A specialist maker of warehouse equipment, selling through system integrators, needs a tilt-tray parcel-sorting mobile robot. Its customers are small depots with no room for a conveyor loop. Robots share a tiled deck, steer by 13.56 MHz tags in the tiles, turn on the spot, and tip one parcel at a time to their right into a chute. People keep off while they run. Depot staff do the servicing, so a worn drive wheel must come off with hand tools without opening the body.

The maker is a sheet-metal and assembly shop. It can fund at most eight moulds, and fitters assemble by hand at benches. Factory cost should stay under US$1,100.

The chute rim stands 230 mm from the robot's centre line and up to 90 mm above the deck. The charging dock has two sprung contacts at 32 mm centres, 62 mm above the deck. It gives up to 40 A and pushes with 85 N.

| Need | Target or limit |
|---|---|
| Volume | 4,000 a year |
| Payload | 5 kg, parcels to 340 x 290 mm |
| Length, width, height (tray level) | 530 x 420 x 210 mm |
| Own mass | 11 kg, for one person to lift |
| Speed, loaded | at least 2.3 m/s |
| Acceleration and normal braking | 1.5 m/s² |
| Tipping | 0.6 s each way; parcels with friction up to 0.5 must leave |
| Running time | 3.5 h at 22 W mean, 24 V |
| Recharge | 10 min |
| Stop after a power fault | within 2 m |
| Deck | level to 3 mm over the robot's length |
| Ambient | -10 to 55 °C, dusty |

# The design

**What the loads come to**

I allow 9 kg for the robot, so it weighs 14 kg loaded. At 1.5 m/s² it needs 14 × 1.5 = 21 N of thrust, or 0.35 N m at each of two 66 mm wheels. A 5 kg parcel 152 mm from a hinge at the tray's right side makes 7.5 N m. The tray and its frame bring that to about 9.3 N m.

**1. Turning on the spot, within 420 mm of width**

Two driven wheels on one axis turn the robot about its centre without steering gear. Each has a 24 V, 60 W servo gearmotor with one 4:1 stage. At 3,000 rpm the wheel turns at 750 rpm, which gives 2.6 m/s, and 0.7 N m rated is twice the need. A gearmotor is 130 mm long, so two fit end to end with 40 mm between them, and the width over the hubs is 381 mm. No bevel gear or belt is needed.

The hub sits on a keyed steel flange and is held by three M3 screws from outside. A worn wheel therefore comes off without touching the shaft.

**2. Keeping both tyres on an uneven deck**

With two rigid casters, a 3 mm rise under one could lift the drive wheels. Sprung drive wheels would cure that, but need two swing arms and moving motor leads. I make the rear caster rigid, near the battery's weight, and hang the front one on a steel leaf. The leaf presses with 19 N and lets the wheel rise 3.2 mm before a rubber buffer stops it.

The price is grip, because the leaf takes weight off the tyres. Hard braking also leans the robot onto the leaf.

**3. Tipping 9.3 N m with a small motor**

A gearmotor directly on the hinge would have to hold 9.3 N m. The 50 W, 50:1 unit in the same 42 mm frame is rated at 6.4. A crank of 30 mm throw, a 64 mm link and a 65 mm arm on the tray solve this. Halfway through, the tray turns 0.48 times as fast as the crank. The load's moment has then fallen to about 7.6 N m, so the crank needs 3.7 N m.

The crank turns 170° and the tray 55°. Both ends of the stroke lie near a dead centre, so the tray starts and stops gently. At the top, crank and link are in line and the tray cannot overtravel. At 360°/s a stroke takes 0.47 s, plus the time to start and stop.

Six ramps lead over the right lip. They end about 25° steeper than the tray's floor, which leaves 29° downhill when tipped, enough for friction of 0.55. A 45° tilt would leave only 20°, enough for 0.36. The lip swings to 207 mm from the centre line and 110 mm above the deck, outside the wheel and above the chute rim.

**4. A link force the gearbox cannot carry alone**

I estimate the worst link force at 366 N, still to be measured. It acts 28 mm in front of the gearbox, whose two bearings stand 10 mm apart. Overhung, the front bearing would take 366 × 41.3 / 10 = 1,510 N, against a static rating of about 1,270. I therefore order the shaft 99 mm long and run it into a self-aligning KFL000 flange bearing on the frame's far upright.

A closed crank could no longer slide on once the motor is in the frame. Its hub is split, and a cap with two M4 screws closes it. The link must also pass the shaft, so it has a knee that clears it by 2.4 mm.

**5. Carrying the tray from its front half**

The drive motors fill the middle below the chassis plate and the battery the rear. The tilt frame stands on the plate ahead of the axle, with its motor lying above the plate. This keeps the tray's tips at 186 mm.

The tray's centre is then 85 mm behind the middle of its carrier, and a centred parcel twists the carrier. A welded closure makes the 2 mm steel channel a box. A 6 mm aluminium frame between the tray's ribs carries the load forward. Lowered, the tray also rests on four rubber posts, so the tilt motor needs no brake.

**6. Short charges instead of a large battery**

An ordinary lithium-ion pack would be lighter for its energy, but is not meant for a full charge in 10 minutes. I choose lithium titanate, 24 V and 3.5 Ah. That is 84 Wh, or 3.8 h at 22 W. At 40 A it takes 3.5 / 40 h = 5.3 min. The contacts sit in a rear recess, with a 50 A fuse inside the body.

**7. Stopping without power**

Holding brakes would add cost and length to both drives. Instead, a relay drops out on a fault and lays 1 ohm across the drive rail, so the motors brake themselves.

**8. Spending eight moulds**

A die-cast chassis could include the brackets, but needs a large tool and is costly to alter. I use a laser-cut 3 mm aluminium plate with bolted pieces. Moulds go where shape matters: tray, upper shell, lower tub, window, charge port and tyre, six in all.

**Making**

- Tray and tub: ABS. Shell: PC-ABS, 2.5 mm thick, with 1.5° draft and one slide for the window slot.
- Chassis plate, cradle, tilt frame, carrier, its closure and the caster leaf: laser cut and bent. The frame's bush seats are reamed after bending, and the carrier's pin seats after welding, so that they line up.
- Crank, cap, link and tray frame: laser cut, then bored, reamed or countersunk.
- Drive brackets: sawn from aluminium angle and milled.
- Hubs, flanges, pins and hinge shaft: turned. TPU tyres are moulded onto the hubs.
- Mudguards and charge contacts: stamped and bent.
- Bought: gearmotors, casters, battery, flange bearing, polymer bushes, posts, switches and fasteners.

**Assembly and service**

1. Press nuts and standoffs into the plate; fit the charge port, drives, wheels and casters.
2. Build the tilt unit on the bench. A driver reaches the gearbox screws through holes in the far upright. The bearing's screws are tightened after it has found its place on the shaft, and its ring is locked last.
3. Fit the floor reader, 14 mm above the deck, then the boards and the tilt unit.
4. Fit the battery in its cradle from below, then the front board, leads and tub.
5. Plug in the shell's single lead. Its 230 mm loop lets the shell lie behind the robot. Screw the shell on from below, then fit the tray frame and tray.

All motors stay on the chassis, so no cable crosses a moving joint.

**Check against the brief**

- Volume: the processes suit 4,000 a year; six moulds of eight. Met.
- Size: about 476 x 381 x 186 mm. Met.
- Mass: 9.0 kg allowed; adding up the pieces gives about 9.7. Met either way, to be weighed.
- Payload: lifting a centred parcel steadily takes 3.7 of 6.4 N m. A parcel left of centre and the start of the stroke ask for more: not shown, to be worked out against the motor's 12 N m peak. The bearings and linkage rest on the estimated 366 N and are to be tested. With the tray off its posts and the load off centre, the rear rim may sag 3.6 mm, an estimate.
- Parcel size: to be tested. A rigid box of full size rides on the dish's corners and may slide in turns.
- Speed: 2.6 m/s. Met.
- Acceleration: torque is met, grip is to be tested. With one caster 3 mm up, the empty robot's lighter tyre needs friction of 0.56 out of about 0.6. A hollow of 1.5 mm under the wheels costs as much.
- Deck: the front wheel can rise 3.2 mm, enough for one caster 3 mm up or a hollow of 1.5 mm under the drive wheels. A hollow of 3 mm would ask for about 5.5 mm: missed there. The leaf must be softer and let the wheel rise 6 mm; its rate and the room above it have to be worked out. The nose will then dip further in braking, to about 2 mm above a flat deck, so the tub's floor must curve up more there.
- Floor tags: reading at full speed is to be tested.
- Tipping time: 0.47 s at full speed, which leaves 0.13 s for starting and stopping. To be tested.
- Parcels leaving: to be tested. The last 2 mm of lip above the ramps is steeper and relies on the parcel's momentum.
- Chute: lip 20 mm above the highest rim and 23 mm short of it. Met for height; small parcels crossing the gap are to be tested.
- Dock: contacts 32 mm apart and 62 mm up. Met for position, and ribs behind them take the 85 N to the chassis plate. Staying docked is missed: even with all its weight on the tyres, the empty robot would grip with less than 60 N, so the dock must hold it. The chassis needs a striker on each side of the charge port, so that the pull does not twist the robot, for a powered latch on the dock that draws it in against the 85 N and holds it there: can the buyer add that latch?
- Running time: 3.8 h by calculation from a full, new pack; to be tested at -10 °C. A loss of 8% of its capacity uses up the margin, so the pack's ageing has to be worked out before release.
- Recharge: 5.3 min at full current; the taper is to be tested.
- Fault stop: 1.5 to 1.8 m estimated, to be tested.
- Temperature and dust: to be tested.
- Wheel change: three screws from outside. Met.
- Cost: not costed. Sheet parts, one motor frame size, three identical servo boards and the absence of brakes serve it.
- Known weak spot: the carrier can pinch a finger in the shell's opening, and the tray can crush one against the shell, where its frame comes down to 5 mm. The deck is closed while robots run, but the bench where staff try one out is not. The controller therefore starts a stroke only over a tag that it can read: at full speed over a deck tag, and slowly over the tag in a bench mat. Each depot gets one such mat, with a two-hand control that reaches the robot on it by radio. The tray moves only while both of the operator's hands are on the control, and the mat is marked to keep everybody else out of reach. The crank then turns at 20°/s, so the tray's far rim moves at about 56 mm/s. If the signal is lost for 0.1 s the tray stops, some 6 mm further on; this is to be tested. When a hand lets go, the motor goes on holding the tray, which has no brake and can still sink if the power fails. That danger stays open: the tray needs a prop that staff can set from outside before anyone reaches under it. The prop, the mat with its two-hand control, the softer leaf with its higher nose and the dock strikers are not yet in the model that follows, and all of them hold up its release.

design.py (build123d, millimetres) builds the pieces and their assembly, and ends with product, the parts list, where each made piece names the folder of its shop programs. Its other words: bodies: what moves as one, the first standing still; joins: how the copies of a body hold; joints: a tree, each at 0 in the pose drawn; stops: copies that meet at the end of a range; loops: pins that close a linkage; couples: gears, screws, belts and cables; rolls: how it runs on the floor; springs: their two ends; order: each copy with the way it comes from, and how far; show: about six seconds of the product at work; along: threaded on before the wire is fixed; flexes: a piece that bends as the hinge; carries: the load of its use; yearly: how many are made in a year; spec: the ratings, loads, sizes and flows of such a product; turn: leaves its place by turning; drives: what moves each axis; tools: tool points with their payload; unit: two parts of one bought reducer or screw; harnesses: wires and cables with their ends, holds and runs, cut to length. Part 1 of 3:

FILE: design.py
"""Tilt-tray parcel sorting robot: two driven wheels, two casters, and a tray that a crank tips to the right."""
import functools
from math import acos, atan2, copysign, cos, degrees, dist, radians, sin, tan

from build123d import *


SIDES = (1, -1)  # left, right; x points forward

# Upper shell. A plan is: half length, end radius, half width, side radius, corner radius.
BODY_PLAN = (231, 270, 178, 1500, 65)
BODY_PLAN_Z = 40
SHELL_TOP = 120
SHELL_DRAFT = 1.5
SHOULDER_R = 22
WALL = 2.5
SEAM = [(0, 50), (17, 48), (31, 44), (42, 41), (52, 44), (62, 52), (75, 63), (90, 68),
        (102, 62), (113, 50), (123, 41), (131, 39), (140, 42), (150, 52), (161, 63), (171, 71), (180, 74)]  # bearing, height
SEAM_LAP, SEAM_GAP = 3, 0.5
NOTCHES = [(154, 168), (56, 177), (-64, 177), (-197, 131)]
NOTCH_W, NOTCH_DEPTH, NOTCH_Z = 11, 5, 96
WINDOW = [(140, 96), (132, 85), (52, 84), (45, 72)]  # half outline: y, z
WINDOW_SET_BACK, WINDOW_GAP, WINDOW_LAP, WINDOW_FLANGE_T = 0.8, 0.25, 3, 1.5
RANGER_EYE, RANGER_Z = (12, 9), 83  # the range sensor looks through an open hole in the pane
POST_X, POST_Y, POST_D, POST_H = 188, 55, 14, 16
POST_FOOT, POST_FOOT_T, POST_PITCH, POST_HOLE = (30, 8), 1.2, 22, 3.4
PANEL_X, PANEL_L, PANEL_W, PANEL_DEPTH = -204, 22, 88, 2
PANEL_Z = SHELL_TOP - PANEL_DEPTH
KEY_YS, KEY_HOLE, KEY_DEPTH, LAMP_Y, LAMP_HOLE = (-30, -8), 12.2, 12, 16, 6.2
OPENING_Y, OPENING_GAP, LIP_H = (-118, 54), 4.5, 1.5
CHEEK_SLOT_Y = -144
GATE_PAD_D = 12

# Lower tub
TUB_BOTTOM, TUB_TOP, TUB_DRAFT, TUB_R = 8, 80, 1, 8
WELL_HALF, WELL_Y = 38, 161.5
WELL_TOP = 71  # the wells' rims are level, under the mudguards
AXLE_SLOT_R, CASTER_HOLE_D, SHUT_OFF_DRAFT = 16, 78, 3
NOSE_X, NOSE_RISE = 110, 4  # the floor curves up to the nose, and stays off the deck with the front caster on its stop
TOWER_D, SHELL_BOSS_Z, SHELL_BOSS_D = 16, 96, 10.5
LIMITER_D, LIMITER_BORE, LIMITER_HEAD_D, LIMITER_HEAD_T = 7, 5, 10, 1
INSERT_HOLE, INSERT_L, INSERT_HEAD_D, INSERT_HEAD_T = 5.6, 8.2, 8, 0.8  # headed M4 heat-set insert
SHELL_SCREWS = [(x, s * y) for x, y in ((168, 124), (-62, 148), (-168, 124)) for s in SIDES]
TUB_SCREWS = [(x, s * y) for x, y in ((150, 94), (-104, 147), (-160, 94)) for s in SIDES]

# Charge port
PORT_W, PORT_Z, PORT_BACK_X, PORT_WALL = 66, (44, 77), -215, 2
PORT_PLATE, PORT_PLATE_Z, PORT_SCREW_Y, PORT_SCREW_Z = (116, 60), 72, 41, 78
PORT_INSIDE_X = PORT_BACK_X + WALL
CONTACT_W, CONTACT_H, CONTACT_T, CONTACT_R, CONTACT_Y, BARRIER_H = 20, 12, 2, 1.5, 16, 8
TAIL_W, TAIL_Z, TAIL_NECK, TAIL_END, TERMINAL_X, TERMINAL_HOLE = 14, 50, 2, 6, -201, 5.5
TERMINAL_NUT_AF, TERMINAL_NUT_H, LUG_T, LUG_WASHER_T = 8, 4.7, 1, 1.2  # ISO 4032 and DIN 6796 M5
FUSE_PITCH, FUSE_BLADE, FUSE_T, FUSE_BODY = 30, (12, 41), 1, (14, 12, 8)  # MIDI fuse, ISO 8820-5 SF30
TERMINALS = [(TERMINAL_X, y) for y in (CONTACT_Y, -CONTACT_Y, CONTACT_Y + FUSE_PITCH)]  # plus, minus, the fuse's far end
ANTENNA, ANTENNA_T, ANTENNA_AT = (70, 14), 1.2, (16, 93)

# Tray
TRAY_PLAN = (164, 240, 133, 954, 60)  # of its flat floor
TRAY_Z, TRAY_WALL, TRAY_BLEND_R, TRAY_SLOPE = 131, 3, 60, 50
TRAY_RIM = [(0, 186), (50, 179), (100, 163), (140, 155), (165, 153), (200, 152.5)]  # y, z
RAMP = [(-104, 133.6), (-142, 139.3), (-174, 151)]  # y, z
RAMP_PITCH, RAMP_COUNT, RAMP_T = 58, 6, 2.4
RIB_Z, RIB_T, RIB_RING = 127, 1.6, 15
RIB_XS, RIB_YS = (-116, -54, 0, 54, 116), (-90, -35, 0, 35, 90)
TILT_X = 85
TRAY_SCREWS = [(TILT_X + a * 31, b * 35) for a in SIDES for b in SIDES]
TRAY_SCREW_SINK, TRAY_BOSS_D = 0.3, 10
SINK_D = 8.96  # head of ISO 10642 M4

# Tray frame: a flat ladder that lies between the tray's ribs and brings the parcel's weight to the carrier
LADDER_X, LADDER_Y, LADDER_T, LADDER_R, LADDER_PLAY = (-140, 129), (-104, 56), 6, 8, 1
LADDER_WINDOWS = [((-126, -64), (-86, 30)), ((-46, 36), (-80, 22)), ((66, 104), (-76, 16))]  # from and to in x, and in y
LADDER_SCREWS = [(TILT_X + s * x, y) for x, y in ((31, -97), (16, 35)) for s in SIDES]
LADDER_SINK_D = SINK_D + 2 * TRAY_SCREW_SINK

# Wheels; along a wheel's axis, sizes count outward from the hub's inner face
WIDTH = 381
TYRE_D, TYRE_W, TYRE_R, TYRE_GROOVES, TYRE_AT = 66, 23, 4.5, 36, 1
AXLE_Z = TYRE_D / 2
HUB_D, HUB_L, HUB_MOUTH_D, HUB_FLOOR_D, HUB_DISH = 49, 25.5, 44, 32, 5
HUB_Y = WIDTH / 2 - HUB_L
HUB_SCREW_R, HUB_SCREW_SINK = 10.5, 3.2
HUB_SEAT, HUB_POCKET_D, HUB_POCKET = 11.5, 15, 4.7
FLANGE_D, FLANGE_L, FLANGE_PLAY, FLANGE_THREAD = 28, 17, 0.05, 9
END_WASHER_D, END_WASHER_T = 14, 2

# Gearmotors, 42 mm frame; the shafts take DIN 6885 keys 3 x 3
MOTOR_D, PILOT_D, PILOT_H, FACE_SCREW_R = 42, 25, 2, 17.5
SHAFT_D, SHOULDER_D, SHOULDER_L, KEY_W, KEYWAY_TO = 10, 13, 9.5, 3, 6.4
DRIVE_GEARBOX_L, DRIVE_MOTOR_L, TILT_GEARBOX_L, TILT_MOTOR_L, ENCODER_L = 42, 68, 54, 58, 20
ROTOR_D, LEAD_PITCH, GEARBOX_NOSE = 24, 13, 16
KEY_L, KEY_FLOOR, SHAFT_SHORT, FACE_THREAD = 14, 3.2, 0.4, 9
SHAFT_TIP = SHOULDER_L + FLANGE_L - SHAFT_SHORT
GEARBOX_Y = HUB_Y + HUB_SEAT - FLANGE_L - SHOULDER_L
DRIVE_RATIO, TILT_RATIO = 4, 50

# Chassis plate and what hangs under it
DECK_Z, DECK_T = 61, 3
DECK_TOP = DECK_Z + DECK_T
DECK = [(190, 80), (168, 105), (146, 110), (132, 155), (-132, 155), (-146, 110), (-168, 105), (-190, 80)]  # left half
FRONT_TAB_X, REAR_TAB_X, TAB_W, FRONT_TAB_Y = 212, -199, 18, 36
MOTOR_WINDOW, FRONT_WINDOW, FRONT_WINDOW_AT = (30, 76), (70, 28), (84, 130)
BRACKET_L, BRACKET_H, BRACKET_FOOT, BRACKET_T = 70, 45, 40, 6
BRACKET_SCREWS = [(s * 27, y) for s in SIDES for y in (-7, -28)]  # from the gearbox's face
BRACKET_DOWELS = [(s * 27, -17.5) for s in SIDES]
DOWEL_HOLE, DOWEL_SLIP, WASHER_T = 3.98, 4.1, 1
GUARD_L, GUARD_T, GUARD_R, GUARD_FOOT_Z = 84, 1, 2, 40.5
GUARD_Y, GUARD_Z = GEARBOX_Y + BRACKET_T, WELL_TOP + SEAM_GAP
GUARD_EDGE = [(GUARD_L / 2, 173.5), (0, 174.1), (-GUARD_L / 2, 173.5)]  # follows the shell's skirt
CASTER_X, CASTER_WHEEL_D, CASTER_WHEEL_W, CASTER_TRAIL = 168, 40, 18, 14
CASTER_Z, CASTER_PLATE, CASTER_PLATE_T, CASTER_PITCH, CASTER_NUT_ROOM = 53, 42, 2, 32, 12
CASTER_AXLE_D, CASTER_BEARING_D, CASTER_BEARING_W = 5, 16, 5  # ball bearing 625-2RS
CASTER_SPACER_D, CASTER_SHOULDER_D = 7, 13
# the leaf gives 2.9 N/mm at the front wheel, presses with 19 N as it sits, and meets its rubber buffer after 3.2 mm
LEAF_T, LEAF_W, LEAF_BEND_R, LEAF_CORNER_R = 1, 44, 5, 4
LEAF_PRESET, LEAF_PAD_PRESET = 4, -2  # free, the bends differ by these degrees; the second keeps the loaded swivel upright
BUFFER_D, BUFFER_H, BUFFER_HOLE, BUFFER_EDGE = 12, 3, 6, 10
LEAF_END_X, LEAF_ROOT_X, LEAF_PAD_X = 47, 66, 142
LEAF = [(LEAF_END_X, DECK_Z - LEAF_T), (LEAF_ROOT_X, DECK_Z - LEAF_T), (LEAF_PAD_X, CASTER_Z), (CASTER_X + LEAF_W / 2, CASTER_Z)]  # underside: x, z
LEAF_SCREWS = [(54, s * 13) for s in SIDES]
LEAF_PIVOT_X = LEAF_ROOT_X + (CASTER_X - CASTER_TRAIL - LEAF_ROOT_X) / 3
LEAF_SWING = round(degrees(atan2(DECK_Z - BUFFER_H - LEAF_T - CASTER_Z, CASTER_X - LEAF_PIVOT_X)), 1)
SHIM_T = DECK_Z - CASTER_Z
CASTER_DROP = CASTER_Z - CASTER_WHEEL_D / 2
BATTERY_X, BATTERY_L, BATTERY_W, BATTERY_H, BATTERY_Z = -76, 100, 230, 44, 14
CRADLE_T, CRADLE_W, CRADLE_FLANGE, CRADLE_LIP, CRADLE_PLAY = 1.5, 70, 18, 16, 0.4
CRADLE_SCREWS = [(BATTERY_X + a * 22, b * 128) for a in SIDES for b in SIDES]
PAD_L, PAD_W, PAD_T = 70, 110, 4.5  # squeezed by a third

# Tilt unit; points are y, z
HINGE, CRANK_AXIS = (-152, 104), (-67, 88)
CRANK_THROW, LINK_L, ROCKER_L = 30, 64, 65
CRANK_HOME, CRANK_TRAVEL = -43, 170  # from 9 degrees after the lower dead centre to the upper one
CARRIER_W, CARRIER_T, CARRIER_Y = 88, 2, (-104, 48)
CARRIER_TOP, CHEEK_Z, EYE_WINDOW = TRAY_Z - LADDER_T, 111, (20, 18)
CLOSURE_T, CLOSURE_Y, CLOSURE_Z = 1.5, (-61, 46), 112
LUG_R, NECK_L, NECK_ANGLE = 9, 33, -47
FRAME_T, FRAME_Y, FRAME_PLAY, DRIVER_HOLE = 3, (-154, -41), 0.5, 8
PIN_D, PIN_PLAY, BUSH_WALL, BUSH_FLANGE, BUSH_FLANGE_D = 8, 0.04, 1, 1, 15
HINGE_BUSH_L, LINK_BUSH_L, BUSH_PRESS, BUSH_BORE = 4, 6, 0.06, 8.12  # as sold; pressed in, the bore closes to 8.05
BUSH_SEAT = PIN_D + 2 * BUSH_WALL
CRANK_T, CRANK_EYE_R, CRANK_HUB_L, CRANK_NECK_X, CRANK_NECK_R = 15, 8, 13, 19, 8
CLAMP_W, CLAMP_PITCH, CLAMP_GAP, CLAMP_THREAD, CAP_H = 27, 18, 1, 7.5, 10
CLAMP_SCREWS = [(s * CLAMP_PITCH / 2, CRANK_T / 2) for s in SIDES]
LINK_T, LINK_W, LINK_EYE_R, LINK_NECK_R, LINK_KNEE, LINK_KNEE_R = 5, 11, 7.5, 5, 12, 20
CLIP_T, CLIP_PLAY, GROOVE_D = 0.7, 0.05, 6  # DIN 6799
END_PLAY, PIN_END, PIN_PRESS, PIN_HEAD_D, PIN_HEAD_T, SHAFT_LEAD_IN = 0.6, 2, 0.03, 10, 1.2, 0.8
GROOVE_W = CLIP_T + 2 * CLIP_PLAY
HINGE_SPAN = CARRIER_W + END_PLAY
PIVOT_L, KNURL_D, KNURL_L = HINGE_SPAN + 2 * (GROOVE_W + PIN_END), 8.08, PIN_END + GROOVE_W + CARRIER_T
CRANK_PIN_SPAN = CRANK_T + LINK_BUSH_L + END_PLAY
FRAME_W = CARRIER_W - 2 * (CARRIER_T + BUSH_FLANGE + FRAME_PLAY)
FRAME_X = TILT_X - FRAME_W / 2
CRANK_X = FRAME_X + SHOULDER_L
LINK_X = CRANK_X + CRANK_T + END_PLAY / 2 + BUSH_FLANGE
FRAME_SCREWS = [(TILT_X + s * 22, y) for s in SIDES for y in (-140, -84)]
CRANK_WINDOW = (CRANK_X + 20.5, -49, 46, 34)  # x, y, length, width
CRANK_SLOT, CRANK_SLOT_AT = (46, 28), (CRANK_X + 12, -47)  # in the chassis plate, round-ended and clear of the frame's foot
FRAME_WINDOW, FRAME_WINDOW_Y = (24, 64), -110
# the gearmotor's shaft runs on through the far upright, into a flange bearing KFL000
OUTBOARD_X, TILT_SHAFT_L, SHAFT_HOLE = FRAME_X + FRAME_W, 99, 13
OUTBOARD_D, OUTBOARD_H, OUTBOARD_PITCH, OUTBOARD_EAR_R, OUTBOARD_EAR_T, OUTBOARD_HOLE = 36, 11.5, 45, 7.5, 5.5, 7
RING_D, RING_Z, RING_SCREW_Z, RING_SCREW_L, RING_SCREW_TURNS = 16, (1.5, 16.5), 14, 3, (30, 150)
SENSOR_Y, SENSOR_W, SENSOR_H, SENSOR_GAP, SENSOR_HOLES, SENSOR_HOLE_DROP = -27, 17, 28, 2, 10.5, 20
SENSOR_ARM = [(FRAME_Y[1], 78), (SENSOR_Y + 10, 82), (SENSOR_Y + 10, 98)]
SENSOR_X, SENSOR_Z = FRAME_X + FRAME_W - FRAME_T, CLOSURE_Z - SENSOR_GAP
SENSOR_SCREWS = [(SENSOR_Y + s * SENSOR_HOLES / 2, SENSOR_Z - SENSOR_HOLE_DROP) for s in SIDES]

# Boards: length and width, and where each lies
BOARD_T, BOARD_R, BOARD_HOLE, BOARD_EDGE, STANDOFF_L, PILLAR_L = 1.6, 2, 3.2, 4, 8, 45
BOARD_Z, READER_Z, FRONT_BOARD_X = DECK_Z + STANDOFF_L, DECK_Z - PILLAR_L - BOARD_T, FRONT_TAB_X - DECK_T + STANDOFF_L
CONTROLLER, CONTROLLER_AT = (76, 130), (-148, 0)
SERVO, SERVOS_AT = (80, 56), [(-62, 56), (-62, -8), (-1, -122)]  # left wheel, right wheel, tilt
READER, READER_AT, READER_PITCH = (98, 136), (76, 12), (84, 96)
FRONT_BOARD, FRONT_BOARD_Z, FRONT_BOARD_PITCH = (82, 26), 85, (2 * FRONT_TAB_Y, 18)
GAP_PAD, GAP_PAD_T, GAP_PAD_AT = (12, 36), 5.5, (17, 0)  # squeezed by 0.5
TIES = [(96, 76, 0), (10, 100, 0), (-70, 100, 0), (114, 30, 90), (-72, -112, 0)]  # x, y, turn
GROMMETS, GROMMET_HOLE = [(60, 58), (-114, -82)], 22  # reader lead, battery leads


def polar(centre, radius, angle):
    return centre[0] + radius * cos(radians(angle)), centre[1] + radius * sin(radians(angle))


def bearing(a, b):
    return degrees(atan2(b[1] - a[1], b[0] - a[0]))


def meet(a, ra, b, rb):
    """Where two circles cross, to the right of the line from a to b."""
    d = dist(a, b)
    return polar(a, ra, bearing(a, b) - degrees(acos((ra ** 2 + d ** 2 - rb ** 2) / (2 * ra * d))))


CRANK_PIN = polar(CRANK_AXIS, CRANK_THROW, CRANK_HOME)
ROCKER_PIN = meet(CRANK_PIN, LINK_L, HINGE, ROCKER_L)


# ---------------------------------------------------------------- shapes that several pieces share

def slope(angle):
    return tan(radians(angle))


def plan(sizes, inset, z):
    """A barrel-shaped outline of four arcs and four corner radii."""
    length, end_r, width, side_r, corner_r = (s - inset for s in sizes)
    x, y = meet((0, width - side_r), side_r, (length - end_r, 0), end_r)
    with BuildSketch(Plane.XY.offset(z)) as outline:
        with BuildLine():
            for s in SIDES:
                ThreePointArc((s * x, -y), (s * length, 0), (s * x, y))
                ThreePointArc((-x, s * y), (0, s * width), (x, s * y))
        make_face()
        fillet(outline.vertices(), corner_r)
    return outline.sketch


@functools.cache
def shell_body(inset, bottom=30):
    """The shell's skin as a solid, set in by inset."""
    with BuildPart() as body:
        loft([plan(BODY_PLAN, inset + (z - BODY_PLAN_Z) * slope(SHELL_DRAFT), z) for z in (bottom, SHELL_TOP - inset)], ruled=True)
        fillet(body.edges().group_by(Axis.Z)[-1], SHOULDER_R - inset)
    return body.part


@functools.cache
def tub_body(inset, top=TUB_TOP):
    """The tub's skin as a solid, set in by inset; its rim nests in the shell's skirt."""
    rim, floor = WALL + SEAM_GAP + (TUB_TOP - BODY_PLAN_Z) * slope(SHELL_DRAFT), TUB_BOTTOM + inset
    with BuildPart() as body:
        loft([plan(BODY_PLAN, inset + rim + (TUB_TOP - z) * slope(TUB_DRAFT), z) for z in (0, top)], ruled=True)
        with BuildSketch(Plane.XZ):
            with BuildLine():
                nose = TangentArc((NOSE_X, floor), (BODY_PLAN[0], floor + NOSE_RISE), tangent=(1, 0))
                Polyline(nose @ 1, (BODY_PLAN[0], -1), (-BODY_PLAN[0], -1), (-BODY_PLAN[0], floor), nose @ 0)
            make_face()
        extrude(amount=WIDTH, both=True, mode=Mode.SUBTRACT)
        fillet(body.edges().filter_by(lambda e: e.center().Z < floor + NOSE_RISE and e.geom_type != GeomType.LINE), TUB_R - inset)
    return body.part


@functools.cache
def dish(inset, top=195):
    """The tray's underside as a solid, set in by inset."""
    radius, floor = TRAY_BLEND_R - inset, TRAY_Z + inset
    with BuildPart() as body:
        loft([plan(TRAY_PLAN, -radius * slope(TRAY_SLOPE / 2) - (z - floor) / slope(TRAY_SLOPE), z) for z in (floor, top)], ruled=True)
        fillet(body.edges().group_by(Axis.Z)[0], radius)
    return body.part


def beyond_seam(lift, way):
    """A ring of all that lies above (way 1) or below (way -1) the wavy seam, raised by lift."""
    wave = SEAM + [(360 - a, z) for a, z in SEAM[-2:0:-1]]
    rails = [Edge.make_spline([Vector(*polar((0, 0), r, a), z + lift) for a, z in wave], periodic=True,
                              parameters=[a for a, _ in wave] + [360]) for r in (140, 400)]
    return Solid.extrude(Face.make_surface_from_curves(*rails), (0, 0, way * 150))


def above_rim(lift=0):
    """All that lies above the tray's rim."""
    line = [(-y, z + lift) for y, z in TRAY_RIM[:0:-1]] + [(y, z + lift) for y, z in TRAY_RIM]
    with BuildPart() as room:
        with BuildSketch(Plane.YZ):
            with BuildLine():
                Spline(line, tangents=((1, 0), (1, 0)))
                Polyline(line[-1], (260, line[-1][1]), (260, 260), (-260, 260), (-260, line[0][1]), line[0])
            make_face()
        extrude(amount=320, both=True)
    return room.part


def peg(x, y, z0, z1, d, draft):
    """A drafted round boss or pin: d across at z0, and growing toward z1 by the draft."""
    ends = sorted([(z0, d / 2), (z1, d / 2 + abs(z1 - z0) * slope(draft))])
    return Solid.make_cone(ends[0][1], ends[1][1], abs(z1 - z0), Plane((x, y, ends[0][0])))


def drafted_block(plane, length, width, radius, height, draft):
    """A rounded block that stands on the plane and grows by the draft."""
    with BuildPart() as block:
        for h in (0, height):
            grown = abs(h) * slope(draft)
            with BuildSketch(plane.offset(h)):
                RectangleRounded(length + 2 * grown, width + 2 * grown, radius + grown)
        loft(ruled=True)
    return block.part


def across_x(x, y, z):
    """The plane through a point that looks forward, with its own x to the left."""
    return Plane((x, y, z), (0, 1, 0), (1, 0, 0))


def rib(plane, length, z0, z1, thickness):
    """A rib along the plane's normal, with the thickness at z0 and 1 degree of draft toward z1."""
    root = thickness / 2 + abs(z1 - z0) * slope(1)
    with BuildPart() as bar:
        with BuildSketch(plane):
            Polygon((-thickness / 2, z0), (thickness / 2, z0), (root, z1), (-root, z1), align=None)
        extrude(amount=length / 2, both=True)
    return bar.part


def notches(grow):
    """The eight notches in the shoulder; grown, the pads behind them."""
    edge = plan(BODY_PLAN, (NOTCH_Z - BODY_PLAN_Z) * slope(SHELL_DRAFT), 0).wire()
    floor, crest = NOTCH_Z - grow, SHELL_TOP + 0.6 - grow
    with BuildPart() as notch:
        add(drafted_block(Plane((-10, 0, floor)), 40, NOTCH_W + 2 * grow, 0.5, 30, 2))
        with BuildSketch(Plane.XZ) as shoulder:
            Polygon((-50, floor - 10), (-NOTCH_DEPTH - grow + 0.3, floor - 10), (-NOTCH_DEPTH - grow - 0.7, crest), (-50, crest), align=None)
            fillet(shoulder.vertices().group_by(Axis.Y)[-1].sort_by(Axis.X)[-1], SHOULDER_R - grow)
        extrude(amount=20, both=True, mode=Mode.SUBTRACT)
    placed = []
    for x, y in ((x, s * y) for x, y in NOTCHES for s in SIDES):
        outside = Vector(x, y) * 1.02
        spot = edge.closest_points(outside)[0]
        placed.append(notch.part.moved(Plane(spot, x_dir=outside - spot, z_dir=(0, 0, 1)).location))
    return placed


def panel_recess(grow):
    return drafted_block(Plane((PANEL_X, 0, PANEL_Z - grow)), PANEL_L + 1.5 * grow, PANEL_W + 1.5 * grow, 4 + grow, 8, 20)


def port_step(grow):
    """The step in the shell's skirt over the charge port."""
    return drafted_block(Plane((-BODY_PLAN[0], 0, PORT_Z[1] + SEAM_GAP + grow)), 30, PORT_W + 2 * (SEAM_GAP + grow), 1, -14, 20)


def window_prism(grow):
    with BuildPart() as prism:
        with BuildSketch(Plane.YZ.offset(160)) as outline:
            Polygon(*WINDOW[::-1], *[(-y, z) for y, z in WINDOW], align=None)
            if grow:
                offset(amount=grow, kind=Kind.INTERSECTION)
            fillet(outline.vertices(), 1.5)
        extrude(amount=140)
    return prism.part


def opening(grow, z):
    """The shell's opening for the tray carrier, with a slot for each cheek."""
    slot_w = CARRIER_T + 2 * (OPENING_GAP + grow)
    with BuildSketch(Plane.XY.offset(z)) as outline:
        with Locations((TILT_X, OPENING_Y[0] - grow)):
            Rectangle(CARRIER_W + 2 * (OPENING_GAP + grow), OPENING_Y[1] - OPENING_Y[0] + 2 * grow, align=(Align.CENTER, Align.MIN))
        with Locations(*[(TILT_X + s * (CARRIER_W - CARRIER_T) / 2, CHEEK_SLOT_Y - grow) for s in SIDES]):
            Rectangle(slot_w, 50, align=(Align.CENTER, Align.MIN))
        fillet(outline.vertices(), 4)
    return outline.sketch


def ladder(grow):
    """The tray frame's outline and windows, on top of the carrier."""
    with BuildSketch(Plane.XY.offset(CARRIER_TOP)) as outline:
        for xs, ys, way in [(LADDER_X, LADDER_Y, 1), *((*window, -1) for window in LADDER_WINDOWS)]:
            with Locations((sum(xs) / 2, sum(ys) / 2)):
                RectangleRounded(xs[1] - xs[0] + 2 * way * grow, ys[1] - ys[0] + 2 * way * grow, LADDER_R + way * grow,
                                 mode=Mode.ADD if way > 0 else Mode.SUBTRACT)
    return outline.sketch


POSTS = [(a * POST_X, b * POST_Y) for a in SIDES for b in SIDES]
POST_SCREWS = [(x + s * POST_PITCH / 2, y) for x, y in POSTS for s in SIDES]
UP = (Align.CENTER, Align.CENTER, Align.MIN)
DOWN = (Align.CENTER, Align.CENTER, Align.MAX)


# ---------------------------------------------------------------- mouldings

def make_upper_shell():
    boss_end = SHELL_BOSS_Z + INSERT_HEAD_T
    with BuildPart() as room:
        add(shell_body(WALL, 25))
        add(notches(WALL - 0.3), mode=Mode.SUBTRACT)
        add(panel_recess(WALL), mode=Mode.SUBTRACT)
        add([peg(x, y, boss_end, SHELL_TOP, SHELL_BOSS_D, 0.7) for x, y in SHELL_SCREWS], mode=Mode.SUBTRACT)
    with BuildPart() as shell:
        add(shell_body(0))
        add(room.part, mode=Mode.SUBTRACT)
        add(beyond_seam(0, -1), mode=Mode.SUBTRACT)
        add(notches(0), mode=Mode.SUBTRACT)
        add(window_prism(0) - shell_body(WALL + 0.1, 20), mode=Mode.SUBTRACT)
        add(port_step(0), mode=Mode.SUBTRACT)
        # key panel
        add(panel_recess(0), mode=Mode.SUBTRACT)
        with BuildSketch(Plane.XY.offset(PANEL_Z)):
            with Locations(*[(PANEL_X, y) for y in KEY_YS]):
                Circle(KEY_HOLE / 2)
            with Locations((PANEL_X, LAMP_Y)):
                Circle(LAMP_HOLE / 2)
            with Locations(*POST_SCREWS):
                Circle(POST_HOLE / 2)
        extrude(amount=4, both=True, mode=Mode.SUBTRACT)
        # opening for the carrier, its dirt lip, and the pad for the sprue
        add(drafted_block(Plane((TILT_X, sum(OPENING_Y) / 2, SHELL_TOP + LIP_H)), CARRIER_W + 2 * OPENING_GAP + 3,
                          OPENING_Y[1] - OPENING_Y[0] + 3, 5.5, -LIP_H - 1, 10))
        extrude(opening(0, SHELL_TOP), amount=6, both=True, mode=Mode.SUBTRACT)
        add(peg(0, 0, SHELL_TOP + LIP_H, SHELL_TOP - 0.5, GATE_PAD_D, 45))
        add(peg(0, 0, SHELL_TOP + LIP_H - WALL - 0.5, SHELL_TOP - WALL - 0.5, GATE_PAD_D - 2, 45), mode=Mode.SUBTRACT)
        # seats for the inserts, cored on toward the roof
        with Locations(*[(x, y, boss_end) for x, y in SHELL_SCREWS]):
            Cylinder(INSERT_HOLE / 2, INSERT_L, align=UP, mode=Mode.SUBTRACT)
        add([peg(x, y, SHELL_TOP - WALL, boss_end, INSERT_HOLE - 1, 1.2) for x, y in SHELL_SCREWS], mode=Mode.SUBTRACT)
    return shell.part


def wheel_wells(grow):
    return [drafted_block(Plane((0, s * (WELL_Y + 20), 0)), 2 * (WELL_HALF + grow), 40 + 2 * grow, 4 + grow, 90, -TUB_DRAFT) for s in SIDES]


def above_tub(drop=0):
    """All that lies above the tub's rim, which follows the seam and is level round the wheel wells."""
    rims = [drafted_block(Plane((0, s * WELL_Y, WELL_TOP - drop)), 2 * (WELL_HALF + WALL - drop), 60, 2, -20, 20) for s in SIDES]
    return beyond_seam(SEAM_LAP - drop, 1) - rims


def towers(inset, foot):
    """The tub's hollow screw towers: six to the shell, six to the chassis plate."""
    return [peg(x, y, top - inset, foot, TOWER_D - 2 * inset, 1.5)
            for places, top in ((SHELL_SCREWS, SHELL_BOSS_Z), (TUB_SCREWS, DECK_Z)) for x, y in places]


def tub_slots(grow):
    """Slots in the tub's wall for the axles and the charge port, open at the top."""
    axle = (AXLE_SLOT_R + grow, AXLE_Z - AXLE_SLOT_R - grow, AXLE_SLOT_R + grow - 1)
    port = (PORT_W / 2 + SEAM_GAP + grow, PORT_Z[0] - SEAM_GAP - grow, 4 + grow)
    flare = 60 * slope(SHUT_OFF_DRAFT)
    with BuildPart() as slots:
        for plane, reach, (half, bottom, radius) in (
                (Plane.XZ.offset(150), 100, axle), (Plane.XZ.offset(-150), -100, axle), (Plane.YZ.offset(-210), -100, port)):
            with BuildSketch(plane) as slot:
                Polygon((-half, bottom), (half, bottom), (half + flare, bottom + 60), (-half - flare, bottom + 60), align=None)
                fillet(slot.vertices().group_by(Axis.Y)[0], radius)
            extrude(amount=reach)
    return slots.part


def make_lower_tub():
    with BuildPart() as room:
        add(tub_body(WALL, TUB_TOP + 5))
        add(wheel_wells(WALL), mode=Mode.SUBTRACT)
    with BuildPart() as tub:
        add(tub_body(0))
        add(wheel_wells(0), mode=Mode.SUBTRACT)
        add(room.part, mode=Mode.SUBTRACT)
        add(above_tub(), mode=Mode.SUBTRACT)
        add(tub_slots(0), mode=Mode.SUBTRACT)
        # screw towers, tied in pairs by ribs
        floor = TUB_BOTTOM + WALL
        for a, b in zip(SHELL_SCREWS, TUB_SCREWS):
            web = rib(Plane.YZ, dist(a, b), floor + 12, floor - 0.5, 1.2)
            add(web.moved(Location((Vector(a) + Vector(b)) / 2, bearing(a, b))))
        add(towers(0, floor - 0.5))
        add(towers(WALL, 0), mode=Mode.SUBTRACT)
        with BuildSketch():
            with Locations(*SHELL_SCREWS, *TUB_SCREWS):
                Circle(LIMITER_D / 2)
            with Locations(*[(s * CASTER_X, 0) for s in SIDES]):
                Circle(CASTER_HOLE_D / 2)
        extrude(amount=SHELL_TOP, mode=Mode.SUBTRACT)
    return tub.part


def make_tray():
    floor = TRAY_Z + TRAY_WALL
    ring = lambda inset, way: [plan(TRAY_PLAN, inset - RIB_RING + way * (z - RIB_Z) * slope(1), z) for z in (RIB_Z, floor + 2)]
    with BuildPart() as ribs:
        add([rib(Plane.YZ.shift_origin((0, y, 0)), 400, RIB_Z, floor + 2, RIB_T) for y in RIB_YS])
        add([rib(Plane.XZ.shift_origin((x, 0, 0)), 400, RIB_Z, floor + 2, RIB_T) for x in RIB_XS])
        loft(ring(RIB_T / 2, 0), ruled=True, mode=Mode.INTERSECT)
        extrude(ladder(LADDER_PLAY), amount=2 * LADDER_T, mode=Mode.SUBTRACT)
    with BuildPart() as rim_rib:
        loft(ring(0, -1), ruled=True)
        loft(ring(RIB_T, 1), ruled=True, mode=Mode.SUBTRACT)
    with BuildPart() as ramp:
        with BuildSketch(Plane.YZ):
            with BuildLine():
                ThreePointArc(*RAMP)
                Polyline(RAMP[-1], (RAMP[-1][0], RAMP[0][1]), RAMP[0])
            make_face()
        extrude(amount=RAMP_T, both=True)
        add(rib(Plane.XZ, 400, RAMP[-1][1] + 1, TRAY_Z, RAMP_T - 0.6), mode=Mode.INTERSECT)
    with BuildPart() as ramps:
        xs = [(k - (RAMP_COUNT - 1) / 2) * RAMP_PITCH for k in range(RAMP_COUNT)]
        with Locations(*[(x, x ** 2 / (1.6 * TRAY_PLAN[3])) for x in xs]):
            add(ramp.part)
        add(dish(TRAY_WALL / 2), mode=Mode.INTERSECT)
    with BuildPart() as tray:
        add(dish(0))
        add([ribs.part, rim_rib.part])
        add([peg(x, y, CARRIER_TOP, floor + 1, TRAY_BOSS_D, 2) for x, y in TRAY_SCREWS])
        # short ribs that stand on the rest posts
        add([rib(Plane((x - copysign(4, x), y + s * 2.5, 0), (0, 1, 0), (1, 0, 0)), 8, SHELL_TOP + POST_H, floor + 10, RIB_T)
             for x, y in POSTS for s in SIDES])
        add(dish(TRAY_WALL, 200), mode=Mode.SUBTRACT)
        add(ramps.part)
        add(above_rim(), mode=Mode.SUBTRACT)
        fillet(tray.faces().filter_by(GeomType.EXTRUSION).sort_by(SortBy.AREA)[-1].outer_wire().edges(), 1)
        with Locations(*[(x, y, floor - TRAY_SCREW_SINK) for x, y in TRAY_SCREWS]):
            CounterSinkHole(4.5 / 2, SINK_D / 2, depth=10, counter_sink_angle=90)
    return tray.part


def make_front_window():
    with BuildPart() as flange:
        add(window_prism(WINDOW_LAP))
        add(shell_body(WALL + 0.05), mode=Mode.INTERSECT)
    with BuildPart() as window:
        add(window_prism(-WINDOW_GAP))
        add(shell_body(WINDOW_SET_BACK), mode=Mode.INTERSECT)
        add(flange.part)
        add(shell_body(WALL + WINDOW_FLANGE_T), mode=Mode.SUBTRACT)
        add(drafted_block(across_x(BODY_PLAN[0] - 6, 0, RANGER_Z), *RANGER_EYE, 4, 8, 3), mode=Mode.SUBTRACT)
    return window.part


def make_charge_port():
    height, depth = PORT_Z[1] - PORT_Z[0], 14
    mouth = across_x(PORT_BACK_X - depth, 0, sum(PORT_Z) / 2)
    deck_edge, tail_top, trap_x = DECK[-1][0], TAIL_Z + CONTACT_T, TERMINAL_X + 3
    with BuildPart() as port:
        add(drafted_block(mouth, PORT_W, height, 4, depth, 1))
        add(drafted_block(mouth, PORT_W - 2 * PORT_WALL, height - 2 * PORT_WALL, 2.5, depth, -1), mode=Mode.SUBTRACT)
        add(tub_body(0, 90), mode=Mode.INTERSECT)
        with BuildSketch(across_x(PORT_BACK_X, 0, PORT_PLATE_Z)):
            RectangleRounded(*PORT_PLATE, 5)
        extrude(amount=WALL)
        # barrier between the contacts, 6 proud of their faces
        add(drafted_block(across_x(PORT_BACK_X - BARRIER_H, 0, sum(PORT_Z) / 2), 2, height - 10, 0.6, BARRIER_H, 1.5))
        # a cross of ribs parts the terminals, and takes the dock's push to the edge of the chassis plate
        for size, z in (((2 * CONTACT_Y + CONTACT_W, RIB_T), DECK_Z + DECK_T / 2), ((RIB_T, height), sum(PORT_Z) / 2)):
            add(drafted_block(across_x(deck_edge, 0, z), *size, 0.5, PORT_INSIDE_X - deck_edge, 0.6))
        # for each terminal a trap for its nut, a ledge, and a slot that grips its tail
        for _, y in TERMINALS:
            add(drafted_block(across_x(trap_x, y, tail_top + 5.4), TERMINAL_NUT_AF + 4, 10.2, 0.5, PORT_INSIDE_X - trap_x, 0.6))
            add(drafted_block(across_x(trap_x, y, tail_top + 4), TERMINAL_NUT_AF - 2, 9, 0.5, PORT_INSIDE_X - trap_x, -0.6), mode=Mode.SUBTRACT)
            add(drafted_block(across_x(trap_x, y, tail_top), TERMINAL_NUT_AF + 0.2, 2 * TERMINAL_NUT_H + 0.2, 0.15, -6, -0.6), mode=Mode.SUBTRACT)
            add(drafted_block(across_x(PORT_INSIDE_X, y, TAIL_Z - PORT_WALL / 2), TAIL_W, PORT_WALL, 0.5, 3, -1))
            with BuildSketch(Plane.XZ.offset(-y)):
                Polygon((PORT_BACK_X, TAIL_Z), (PORT_INSIDE_X, TAIL_Z), (PORT_INSIDE_X, tail_top),
                        (PORT_BACK_X + 1.2, tail_top), (PORT_BACK_X, tail_top + 1.2), align=None)
            extrude(amount=TAIL_W / 2, both=True, mode=Mode.SUBTRACT)
        # screw bosses
        for s in SIDES:
            add(peg(s * PORT_SCREW_Y, PORT_SCREW_Z, REAR_TAB_X, PORT_BACK_X + 1, 6.5, 1).moved(Plane.YZ.location))
            add(peg(s * PORT_SCREW_Y, PORT_SCREW_Z, PORT_INSIDE_X + 1, REAR_TAB_X + 1, 2.15, 0.5).moved(Plane.YZ.location), mode=Mode.SUBTRACT)
    return port.part


def make_tyre():
    with BuildPart() as tyre:
        Cylinder(TYRE_D / 2, TYRE_W, align=UP, rotation=(0, 0, 180 / TYRE_GROOVES))
        fillet(tyre.edges().filter_by(GeomType.CIRCLE), TYRE_R)
        with BuildSketch():
            Circle(HUB_D / 2)
            with PolarLocations(TYRE_D / 2 + 0.1, TYRE_GROOVES, start_angle=180 / TYRE_GROOVES):
                Circle(1)
        extrude(amount=TYRE_W, mode=Mode.SUBTRACT)
    return tyre.part


# ---------------------------------------------------------------- machined pieces

def hub_profile():
    """Radius and height round the hub's section."""
    rim, bore, floor = HUB_D / 2, FLANGE_D / 2, HUB_L - HUB_DISH
    return [(0, HUB_SEAT + HUB_POCKET), (HUB_POCKET_D / 2, HUB_SEAT + HUB_POCKET), (HUB_POCKET_D / 2, HUB_SEAT), (bore, HUB_SEAT),
            (bore, 0.6), (bore + 0.6, 0), (rim - 0.5, 0), (rim, 0.5), (rim, HUB_L - 0.5), (rim - 0.5, HUB_L),
            (HUB_MOUTH_D / 2, HUB_L), (HUB_FLOOR_D / 2, floor), (0, floor)]


def make_hub():
    with BuildPart() as hub:
        with BuildSketch(Plane.XZ):
            Polygon(*hub_profile(), align=None)
        revolve()
        with Locations((0, 0, HUB_L - HUB_DISH)), PolarLocations(HUB_SCREW_R, 3):
            CounterBoreHole(3.4 / 2, 6 / 2, HUB_SCREW_SINK)
    return hub.part


def keyed_bore():
    with BuildSketch() as bore:
        Circle(SHAFT_D / 2)
        Rectangle(KEYWAY_TO, KEY_W, align=(Align.MIN, Align.CENTER))
    return bore.sketch


def make_wheel_flange():
    with BuildPart() as flange:
        Cylinder((FLANGE_D - FLANGE_PLAY) / 2, FLANGE_L, align=UP)
        Hole(SHAFT_D / 2)
        chamfer(flange.edges().filter_by(GeomType.CIRCLE), 0.5)
        extrude(keyed_bore(), amount=FLANGE_L, mode=Mode.SUBTRACT)
        with Locations((0, 0, FLANGE_L)), PolarLocations(HUB_SCREW_R, 3):
            CounterBoreHole(2.5 / 2, 3 / 2, FLANGE_THREAD)  # M3
    return flange.part


FACE_SCREWS = [polar((0, 0), FACE_SCREW_R, 45 + 90 * k) for k in range(4)]


def make_drive_bracket():
    """Cut from angle; the origin is the middle of the gearbox's face, and y points to the wheel."""
    top = DECK_Z - AXLE_Z
    with BuildPart() as bracket:
        with BuildSketch(Plane.YZ), Locations((BRACKET_T, top)):
            Rectangle(BRACKET_FOOT, BRACKET_T, align=Align.MAX)
            Rectangle(BRACKET_T, BRACKET_H, align=Align.MAX)
        extrude(amount=BRACKET_L / 2, both=True)
        with Locations(Plane.XZ):
            Hole(PILOT_D / 2)
            with Locations(*FACE_SCREWS):
                Hole(4.5 / 2)
        with Locations(*BRACKET_SCREWS):
            Hole(4 / 2)  # M4
        with Locations(*BRACKET_DOWELS):
            Hole(DOWEL_HOLE / 2)
    return bracket.part


def make_crank():
    """Its keyed hub is split: two screws draw the cap against the shaft."""
    side = [(CLAMP_GAP / 2, CLAMP_W / 2), (CRANK_HUB_L, CLAMP_W / 2), (CRANK_NECK_X, CRANK_EYE_R), (CRANK_THROW, CRANK_EYE_R)]
    with BuildPart() as crank:
        with BuildSketch() as outline:
            Polygon(*side[::-1], *[(x, -y) for x, y in side], align=None)
            fillet(outline.vertices().filter_by_position(Axis.X, CRANK_HUB_L, CRANK_NECK_X), CRANK_NECK_R)
            with Locations((CRANK_THROW, 0)):
                Circle(CRANK_EYE_R)
                Circle(PIN_D / 2, mode=Mode.SUBTRACT)
            add(keyed_bore(), mode=Mode.SUBTRACT)
        extrude(amount=CRANK_T)
        with Locations(*[along_x(CLAMP_GAP / 2, p, -1) for p in CLAMP_SCREWS]):
            CounterBoreHole(3.3 / 2, 4 / 2, CLAMP_THREAD, depth=CLAMP_THREAD + 2)  # M4
    return crank.part


def make_crank_cap():
    with BuildPart() as cap:
        with BuildSketch() as outline:
            with Locations((-CAP_H, 0)):
                Rectangle(CAP_H - CLAMP_GAP / 2, CLAMP_W, align=(Align.MIN, Align.CENTER))
            fillet(outline.vertices().group_by(Axis.X)[0], 1)
            Circle(SHAFT_D / 2, mode=Mode.SUBTRACT)
        extrude(amount=CRANK_T)
        with Locations(*[along_x(0, p) for p in CLAMP_SCREWS]):
            Hole(4.5 / 2)
    return cap.part


def make_link():
    """Its knee passes the gearmotor's shaft while the tray is down."""
    eyes = [(0, 0), (LINK_L, 0)]
    with BuildLine() as middle:
        FilletPolyline(eyes[0], (LINK_L / 2, -LINK_KNEE), eyes[1], radius=LINK_KNEE_R)
    with BuildPart() as link:
        with BuildSketch() as outline:
            SlotArc(middle.wire(), LINK_W)
            with Locations(*eyes):
                Circle(LINK_EYE_R)
            fillet([v for v in outline.vertices() if 0 < min(v.X, LINK_L - v.X) < LINK_EYE_R], LINK_NECK_R)
        extrude(amount=LINK_T)
        with Locations(*eyes):
            Hole(BUSH_SEAT / 2)
    return link.part


def make_pivot_shaft():
    """Serves as hinge shaft and as link pin; it has an E-clip groove at each end, and is fast in the carrier, so that only the bushes wear."""
    with BuildPart() as shaft:
        Cylinder((PIN_D - PIN_PLAY) / 2, PIVOT_L)
        with Locations((0, 0, -PIVOT_L / 2)):  # straight knurl DIN 82 RAA 0.5, as a plain band
            Cylinder(KNURL_D / 2, KNURL_L, align=UP)
        ends = shaft.edges().filter_by(GeomType.CIRCLE).sort_by(Axis.Z)
        chamfer([ends[0], ends[-1]], SHAFT_LEAD_IN)
        with Locations(*[(0, 0, s * (HINGE_SPAN + GROOVE_W) / 2) for s in SIDES]):
            Cylinder(PIN_D, GROOVE_W, mode=Mode.SUBTRACT)
            Cylinder(GROOVE_D / 2, GROOVE_W)
    return shaft.part


def make_crank_pin():
    with BuildPart() as pin:
        Cylinder(PIN_HEAD_D / 2, PIN_HEAD_T, align=DOWN)
        Cylinder((PIN_D + PIN_PRESS) / 2, CRANK_T, align=UP)
        Cylinder((PIN_D - PIN_PLAY) / 2, CRANK_PIN_SPAN + GROOVE_W + PIN_END, align=UP)
        ends = pin.edges().filter_by(GeomType.CIRCLE).sort_by(Axis.Z)
        chamfer([ends[0], ends[-1]], 0.5)
        with Locations((0, 0, CRANK_PIN_SPAN)):
            Cylinder(PIN_D, GROOVE_W, align=UP, mode=Mode.SUBTRACT)
            Cylinder(GROOVE_D / 2, GROOVE_W, align=UP)
    return pin.part


# ---------------------------------------------------------------- sheet pieces

def bend(centre, first, second, length, t):
    """A right-angle bend with an inner radius of t, between two directions seen from its centre."""
    with BuildPart() as corner:
        with BuildSketch(Plane(centre, first, Vector(first).cross(Vector(second)))):
            Circle(2 * t)
            Circle(t, mode=Mode.SUBTRACT)
            Rectangle(3 * t, 3 * t, align=Align.MIN, mode=Mode.INTERSECT)
        extrude(amount=length / 2, both=True)
    return corner.part


def pattern(pitch, at=(0, 0)):
    return [(at[0] + a * pitch[0] / 2, at[1] + b * pitch[1] / 2) for a in SIDES for b in SIDES]


def corner_holes(size, at=(0, 0)):
    return pattern((size[0] - 2 * BOARD_EDGE, size[1] - 2 * BOARD_EDGE), at)


FRONT_CASTER_SCREWS, REAR_CASTER_SCREWS = (pattern((CASTER_PITCH, CASTER_PITCH), (s * CASTER_X, 0)) for s in SIDES)
DECK_NUTS = TUB_SCREWS + CRADLE_SCREWS + REAR_CASTER_SCREWS + LEAF_SCREWS
DECK_STANDOFFS = corner_holes(CONTROLLER, CONTROLLER_AT) + [p for at in SERVOS_AT for p in corner_holes(SERVO, at)]
TAB_STANDOFFS = pattern(FRONT_BOARD_PITCH, (0, FRONT_BOARD_Z))
PILLARS = pattern(READER_PITCH, READER_AT)
OUTBOARD_SCREWS = [polar(CRANK_AXIS, OUTBOARD_PITCH / 2, turn) for turn in (0, 180)]

def make_chassis_plate():
    tabs = [(1, FRONT_TAB_X, FRONT_TAB_Y, FRONT_BOARD_Z + 16), (-1, REAR_TAB_X, PORT_SCREW_Y, PORT_SCREW_Z + 7)]  # end, x, y, top
    with BuildPart() as plate:
        with BuildSketch(Plane.XY.offset(DECK_Z)) as flat:
            Polygon(*DECK, *[(x, -y) for x, y in DECK[::-1]], align=None)
            with Locations((CASTER_X + BUFFER_EDGE, 0)):  # room for the caster's front nuts
                Rectangle(100, LEAF_W + 4, align=(Align.MIN, Align.CENTER), mode=Mode.SUBTRACT)
            with Locations(*[(x, y + copysign(10, y)) for x, y in SHELL_SCREWS[2:4]]):
                Rectangle(22, 42, mode=Mode.SUBTRACT)
            fillet([v for v in flat.vertices() if abs(v.Y) > LEAF_W or v.X < DECK[0][0] - 1], 6)
            with Locations(*[(x - end * (2 * DECK_T + 10), s * y) for end, x, y, _ in tabs for s in SIDES]):
                Rectangle(20, TAB_W)
            RectangleRounded(*MOTOR_WINDOW, 6, mode=Mode.SUBTRACT)
            with Locations(FRONT_WINDOW_AT):
                RectangleRounded(*FRONT_WINDOW, 6, mode=Mode.SUBTRACT)
            with Locations(CRANK_SLOT_AT):
                SlotOverall(*CRANK_SLOT, mode=Mode.SUBTRACT)
            with Locations(*[Location((x, y), turn) for x, y, turn in TIES]), GridLocations(0, 10, 1, 2):
                SlotOverall(8, 3, mode=Mode.SUBTRACT)
            on_bracket = lambda places: [(s * x, s * (GEARBOX_Y + y)) for s in SIDES for x, y in places]
            for d, places in ((5.4, DECK_NUTS), (4.2, DECK_STANDOFFS), (3.4, PILLARS), (5.5, FRAME_SCREWS), (GROMMET_HOLE, GROMMETS),
                              (4.5, on_bracket(BRACKET_SCREWS)), (DOWEL_SLIP, on_bracket(BRACKET_DOWELS[:1])),
                              (CASTER_NUT_ROOM, FRONT_CASTER_SCREWS[2:]), (BUFFER_HOLE, [(CASTER_X, 0)])):
                with Locations(*places):
                    Circle(d / 2, mode=Mode.SUBTRACT)
            with Locations(*on_bracket(BRACKET_DOWELS[1:])):
                SlotOverall(DOWEL_SLIP + 1, DOWEL_SLIP, mode=Mode.SUBTRACT)
        extrude(amount=DECK_T)
        for end, x, y, top in tabs:
            add([bend((x - end * 2 * DECK_T, s * y, DECK_TOP + DECK_T), (0, 0, -1), (end, 0, 0), TAB_W, DECK_T) for s in SIDES])
            with BuildSketch(Plane.YZ.offset(x)) as tab:
                with Locations(*[(s * y, top) for s in SIDES]):
                    Rectangle(TAB_W, top - DECK_TOP - DECK_T, align=(Align.CENTER, Align.MAX))
                fillet(tab.vertices().group_by(Axis.Y)[-1], 3)
                with Locations(*(TAB_STANDOFFS if end > 0 else [(s * y, PORT_SCREW_Z) for s in SIDES])):
                    Circle((4.2 if end > 0 else 3.8) / 2, mode=Mode.SUBTRACT)
            extrude(amount=-end * DECK_T)
    return plate.part


def make_tilt_frame():
    """The notch for the crank runs out through the rear bend, and ends in a round relief."""
    near, far = FRAME_Y
    foot, notch = DECK_TOP + 2 * FRAME_T, CRANK_WINDOW[1] - CRANK_WINDOW[3] / 2
    with BuildPart() as frame:
        with BuildSketch(Plane.XY.offset(DECK_TOP)):
            with Locations((TILT_X, (near + far) / 2)):
                Rectangle(FRAME_W - 4 * FRAME_T, far - near)
            with Locations(CRANK_WINDOW[:2], (FRAME_X, CRANK_WINDOW[1])):
                RectangleRounded(*CRANK_WINDOW[2:], 3, mode=Mode.SUBTRACT)
            with Locations((TILT_X, FRAME_WINDOW_Y)):
                RectangleRounded(*FRAME_WINDOW, 6, mode=Mode.SUBTRACT)
            with Locations(*FRAME_SCREWS):
                Circle(6.4 / 2, mode=Mode.SUBTRACT)
        extrude(amount=FRAME_T)
        for s, end in zip(SIDES, (far, notch)):
            add(bend((TILT_X + s * (FRAME_W / 2 - 2 * FRAME_T), (near + end) / 2, foot), (0, 0, -1), (s, 0, 0), end - near, FRAME_T))
            with BuildSketch(Plane.YZ.offset(TILT_X + s * FRAME_W / 2)) as upright:
                lug_y, lug_z, top = HINGE[0] - LUG_R, HINGE[1] + LUG_R, CRANK_AXIS[1] + MOTOR_D / 2
                Polygon((near, foot), (far, foot), *(SENSOR_ARM if s > 0 else []), (far, top), (-115, top), (-135, lug_z),
                        (lug_y, lug_z), (lug_y, 92), (near, 80), align=None)
                fillet(upright.vertices().filter_by(lambda v: v.Y > foot + 1), 7)
                with Locations(HINGE):
                    Circle(BUSH_SEAT / 2, mode=Mode.SUBTRACT)
                if s > 0:
                    with Locations(*SENSOR_SCREWS):
                        SlotOverall(5.4, 3.4, rotation=90, mode=Mode.SUBTRACT)
                    with Locations(*OUTBOARD_SCREWS):
                        Circle(8.7 / 2, mode=Mode.SUBTRACT)
                    with Locations(CRANK_AXIS):
                        Circle(SHAFT_HOLE / 2, mode=Mode.SUBTRACT)
                        with Locations(*FACE_SCREWS):  # a straight driver reaches the gearbox's screws through these
                            Circle(DRIVER_HOLE / 2, mode=Mode.SUBTRACT)
                else:
                    with Locations((notch + FRAME_T / 2, foot)):
                        Circle(FRAME_T / 2, mode=Mode.SUBTRACT)
                    with Locations(CRANK_AXIS):
                        Circle(PILOT_D / 2 + 0.1, mode=Mode.SUBTRACT)
                        with Locations(*FACE_SCREWS):
                            Circle(4.5 / 2, mode=Mode.SUBTRACT)
            extrude(amount=-s * FRAME_T)
    return frame.part


def make_tray_carrier():
    near, far = CARRIER_Y
    neck, root = polar(HINGE, NECK_L, NECK_ANGLE), CARRIER_TOP - 2 * CARRIER_T
    with BuildPart() as carrier:
        with BuildSketch(Plane.XY.offset(CARRIER_TOP)):
            with Locations((TILT_X, (near + far) / 2)):
                Rectangle(CARRIER_W - 4 * CARRIER_T, far - near)
            with Locations(*TRAY_SCREWS, *LADDER_SCREWS):
                Circle(5.4 / 2, mode=Mode.SUBTRACT)
            with Locations((LINK_X + LINK_T / 2, ROCKER_PIN[0])):
                RectangleRounded(*EYE_WINDOW, 4, mode=Mode.SUBTRACT)
        extrude(amount=-CARRIER_T)
        for s in SIDES:
            add(bend((TILT_X + s * (CARRIER_W / 2 - 2 * CARRIER_T), (near + far) / 2, root), (0, 0, 1), (s, 0, 0), far - near, CARRIER_T))
            with BuildSketch(Plane.YZ.offset(TILT_X + s * CARRIER_W / 2)):
                Polygon((near, root), (near, 100), (near - 4, 92), (-73, CHEEK_Z), (far, CHEEK_Z), (far, root), align=None)
                # the gooseneck dips under the shell's shoulder
                for a, b in ((HINGE, neck), (neck, (near + 6, 108))):
                    SlotCenterPoint((Vector(a) + Vector(b)) / 2, b, 2 * LUG_R)
                with Locations(HINGE, ROCKER_PIN):
                    Circle(PIN_D / 2, mode=Mode.SUBTRACT)
            extrude(amount=-s * CARRIER_T)
    return carrier.part


def make_carrier_closure():
    """Welded between the carrier's cheeks and to its web, it makes the channel a box that does not twist."""
    t, width = CLOSURE_T, CARRIER_W - 4 * CARRIER_T
    middle, half = sum(CLOSURE_Y) / 2, (CLOSURE_Y[1] - CLOSURE_Y[0]) / 2 - 2 * CLOSURE_T
    with BuildPart() as closure:
        with BuildSketch(Plane((TILT_X, middle, CLOSURE_Z))):
            Rectangle(width, 2 * half)
            RectangleRounded(CARRIER_W - 2 * CARRIER_T, 2 * (half - 2 * t), 1)  # the open corners drain the plating bath
        extrude(amount=t)
        for s in SIDES:
            add(bend((TILT_X, middle + s * half, CLOSURE_Z + 2 * t), (0, 0, -1), (0, s, 0), width, t))
            with Locations((TILT_X, middle + s * (half + 1.5 * t), CLOSURE_Z + 2 * t)):
                Box(width, t, CARRIER_TOP - CARRIER_T - CLOSURE_Z - 2 * t, align=UP)
    return closure.part


def make_tray_frame():
    with BuildPart() as frame:
        extrude(ladder(0), amount=LADDER_T)
        with Locations(*TRAY_SCREWS):
            Hole(TRAY_BOSS_D / 2 + 0.75)
        with Locations(*[(x, y, TRAY_Z) for x, y in LADDER_SCREWS]):
            CounterSinkHole(4.5 / 2, LADDER_SINK_D / 2, counter_sink_angle=90)
    return frame.part


def make_battery_cradle():
    t, side, end = CRADLE_T, BATTERY_W / 2 + CRADLE_PLAY, BATTERY_L / 2 + CRADLE_PLAY
    with BuildPart() as cradle:
        with BuildSketch(Plane((BATTERY_X, 0, BATTERY_Z))) as floor:
            Rectangle(CRADLE_W, 2 * (side - t))
            Rectangle(2 * (end - t), CRADLE_W)
            fillet(floor.vertices().sort_by_distance((0, 0, 0))[:4], 5)
        extrude(amount=-t)
        for s in SIDES:
            add(bend((BATTERY_X + s * (end - t), 0, BATTERY_Z + t), (0, 0, -1), (s, 0, 0), CRADLE_W, t))
            with Locations((BATTERY_X + s * (end + t / 2), 0, BATTERY_Z + t)):
                Box(t, CRADLE_W, CRADLE_LIP, align=UP)
            add(bend((BATTERY_X, s * (side - t), BATTERY_Z + t), (0, 0, -1), (0, s, 0), CRADLE_W, t))
            with Locations((BATTERY_X, s * (side + t / 2), BATTERY_Z + t)):
                Box(CRADLE_W, t, DECK_Z - BATTERY_Z - 3 * t, align=UP)
            add(bend((BATTERY_X, s * (side + 2 * t), DECK_Z - 2 * t), (0, 0, 1), (0, -s, 0), CRADLE_W, t))
            with Locations((BATTERY_X, s * (side + 2 * t + CRADLE_FLANGE / 2), DECK_Z)):
                Box(CRADLE_W, CRADLE_FLANGE, t, align=DOWN)
        with Locations(*CRADLE_SCREWS):
            Hole(5.2 / 2)
    return cradle.part


def make_mudguard():
    """Stands on the drive bracket's face, and roofs the wheel well as far as the shell's skirt."""
    t = GUARD_T
    with BuildPart() as guard:
        with BuildSketch(Plane.XZ.offset(-GUARD_Y)) as wall:
            with Locations((0, GUARD_FOOT_Z)):
                Rectangle(GUARD_L, GUARD_Z - t - GUARD_FOOT_Z, align=(Align.CENTER, Align.MIN))
            fillet(wall.vertices().group_by(Axis.Y)[0], GUARD_R)
            with Locations((0, AXLE_Z)), Locations(*FACE_SCREWS[:2]):
                Circle(4.5 / 2, mode=Mode.SUBTRACT)
        extrude(amount=-t)
        add(bend((0, GUARD_Y + 2 * t, GUARD_Z - t), (0, 0, 1), (0, -1, 0), GUARD_L, t))
        with BuildSketch(Plane.XY.offset(GUARD_Z)) as roof:
            Polygon(*GUARD_EDGE, *[(-s * GUARD_L / 2, GUARD_Y + 2 * t) for s in SIDES], align=None)
            fillet(roof.vertices().group_by(Axis.Y)[1], GUARD_R)
        extrude(amount=t)
    return guard.part


def make_caster_spring():
    """Drawn as it sits under the robot's weight."""
    lean = LEAF_T * slope(-bearing(LEAF[1], LEAF[2]) / 2)
    upper = [(x + shift, z + LEAF_T) for (x, z), shift in zip(LEAF, (0, lean, lean, 0))]
    with BuildPart() as leaf:
        with BuildSketch(Plane.XZ) as side:
            Polygon(*LEAF, *upper[::-1], align=None)
            for corner, radius in ((LEAF[1], LEAF_BEND_R), (upper[2], LEAF_BEND_R), (upper[1], LEAF_BEND_R + LEAF_T), (LEAF[2], LEAF_BEND_R + LEAF_T)):
                fillet(side.vertices().sort_by_distance(corner)[0], radius)
        extrude(amount=LEAF_W / 2, both=True)
        ends = leaf.edges().filter_by(Axis.Z).group_by(Axis.X)
        fillet(ends[0] + ends[-1], LEAF_CORNER_R)
        with Locations(*LEAF_SCREWS, *FRONT_CASTER_SCREWS):
            Hole(4.5 / 2)
    return leaf.part


def holed_plate(size, t, corner_r, holes=(), hole_d=0):
    with BuildPart() as plate:
        with BuildSketch():
            RectangleRounded(*size, corner_r)
            for hole in holes:
                with Locations(hole):
                    Circle(hole_d / 2, mode=Mode.SUBTRACT)
        extrude(amount=t)
    return plate.part


def make_caster_shim():
    return holed_plate((CASTER_PLATE + 1, CASTER_PLATE + 1), SHIM_T, 4, pattern((CASTER_PITCH, CASTER_PITCH)), 4.5)
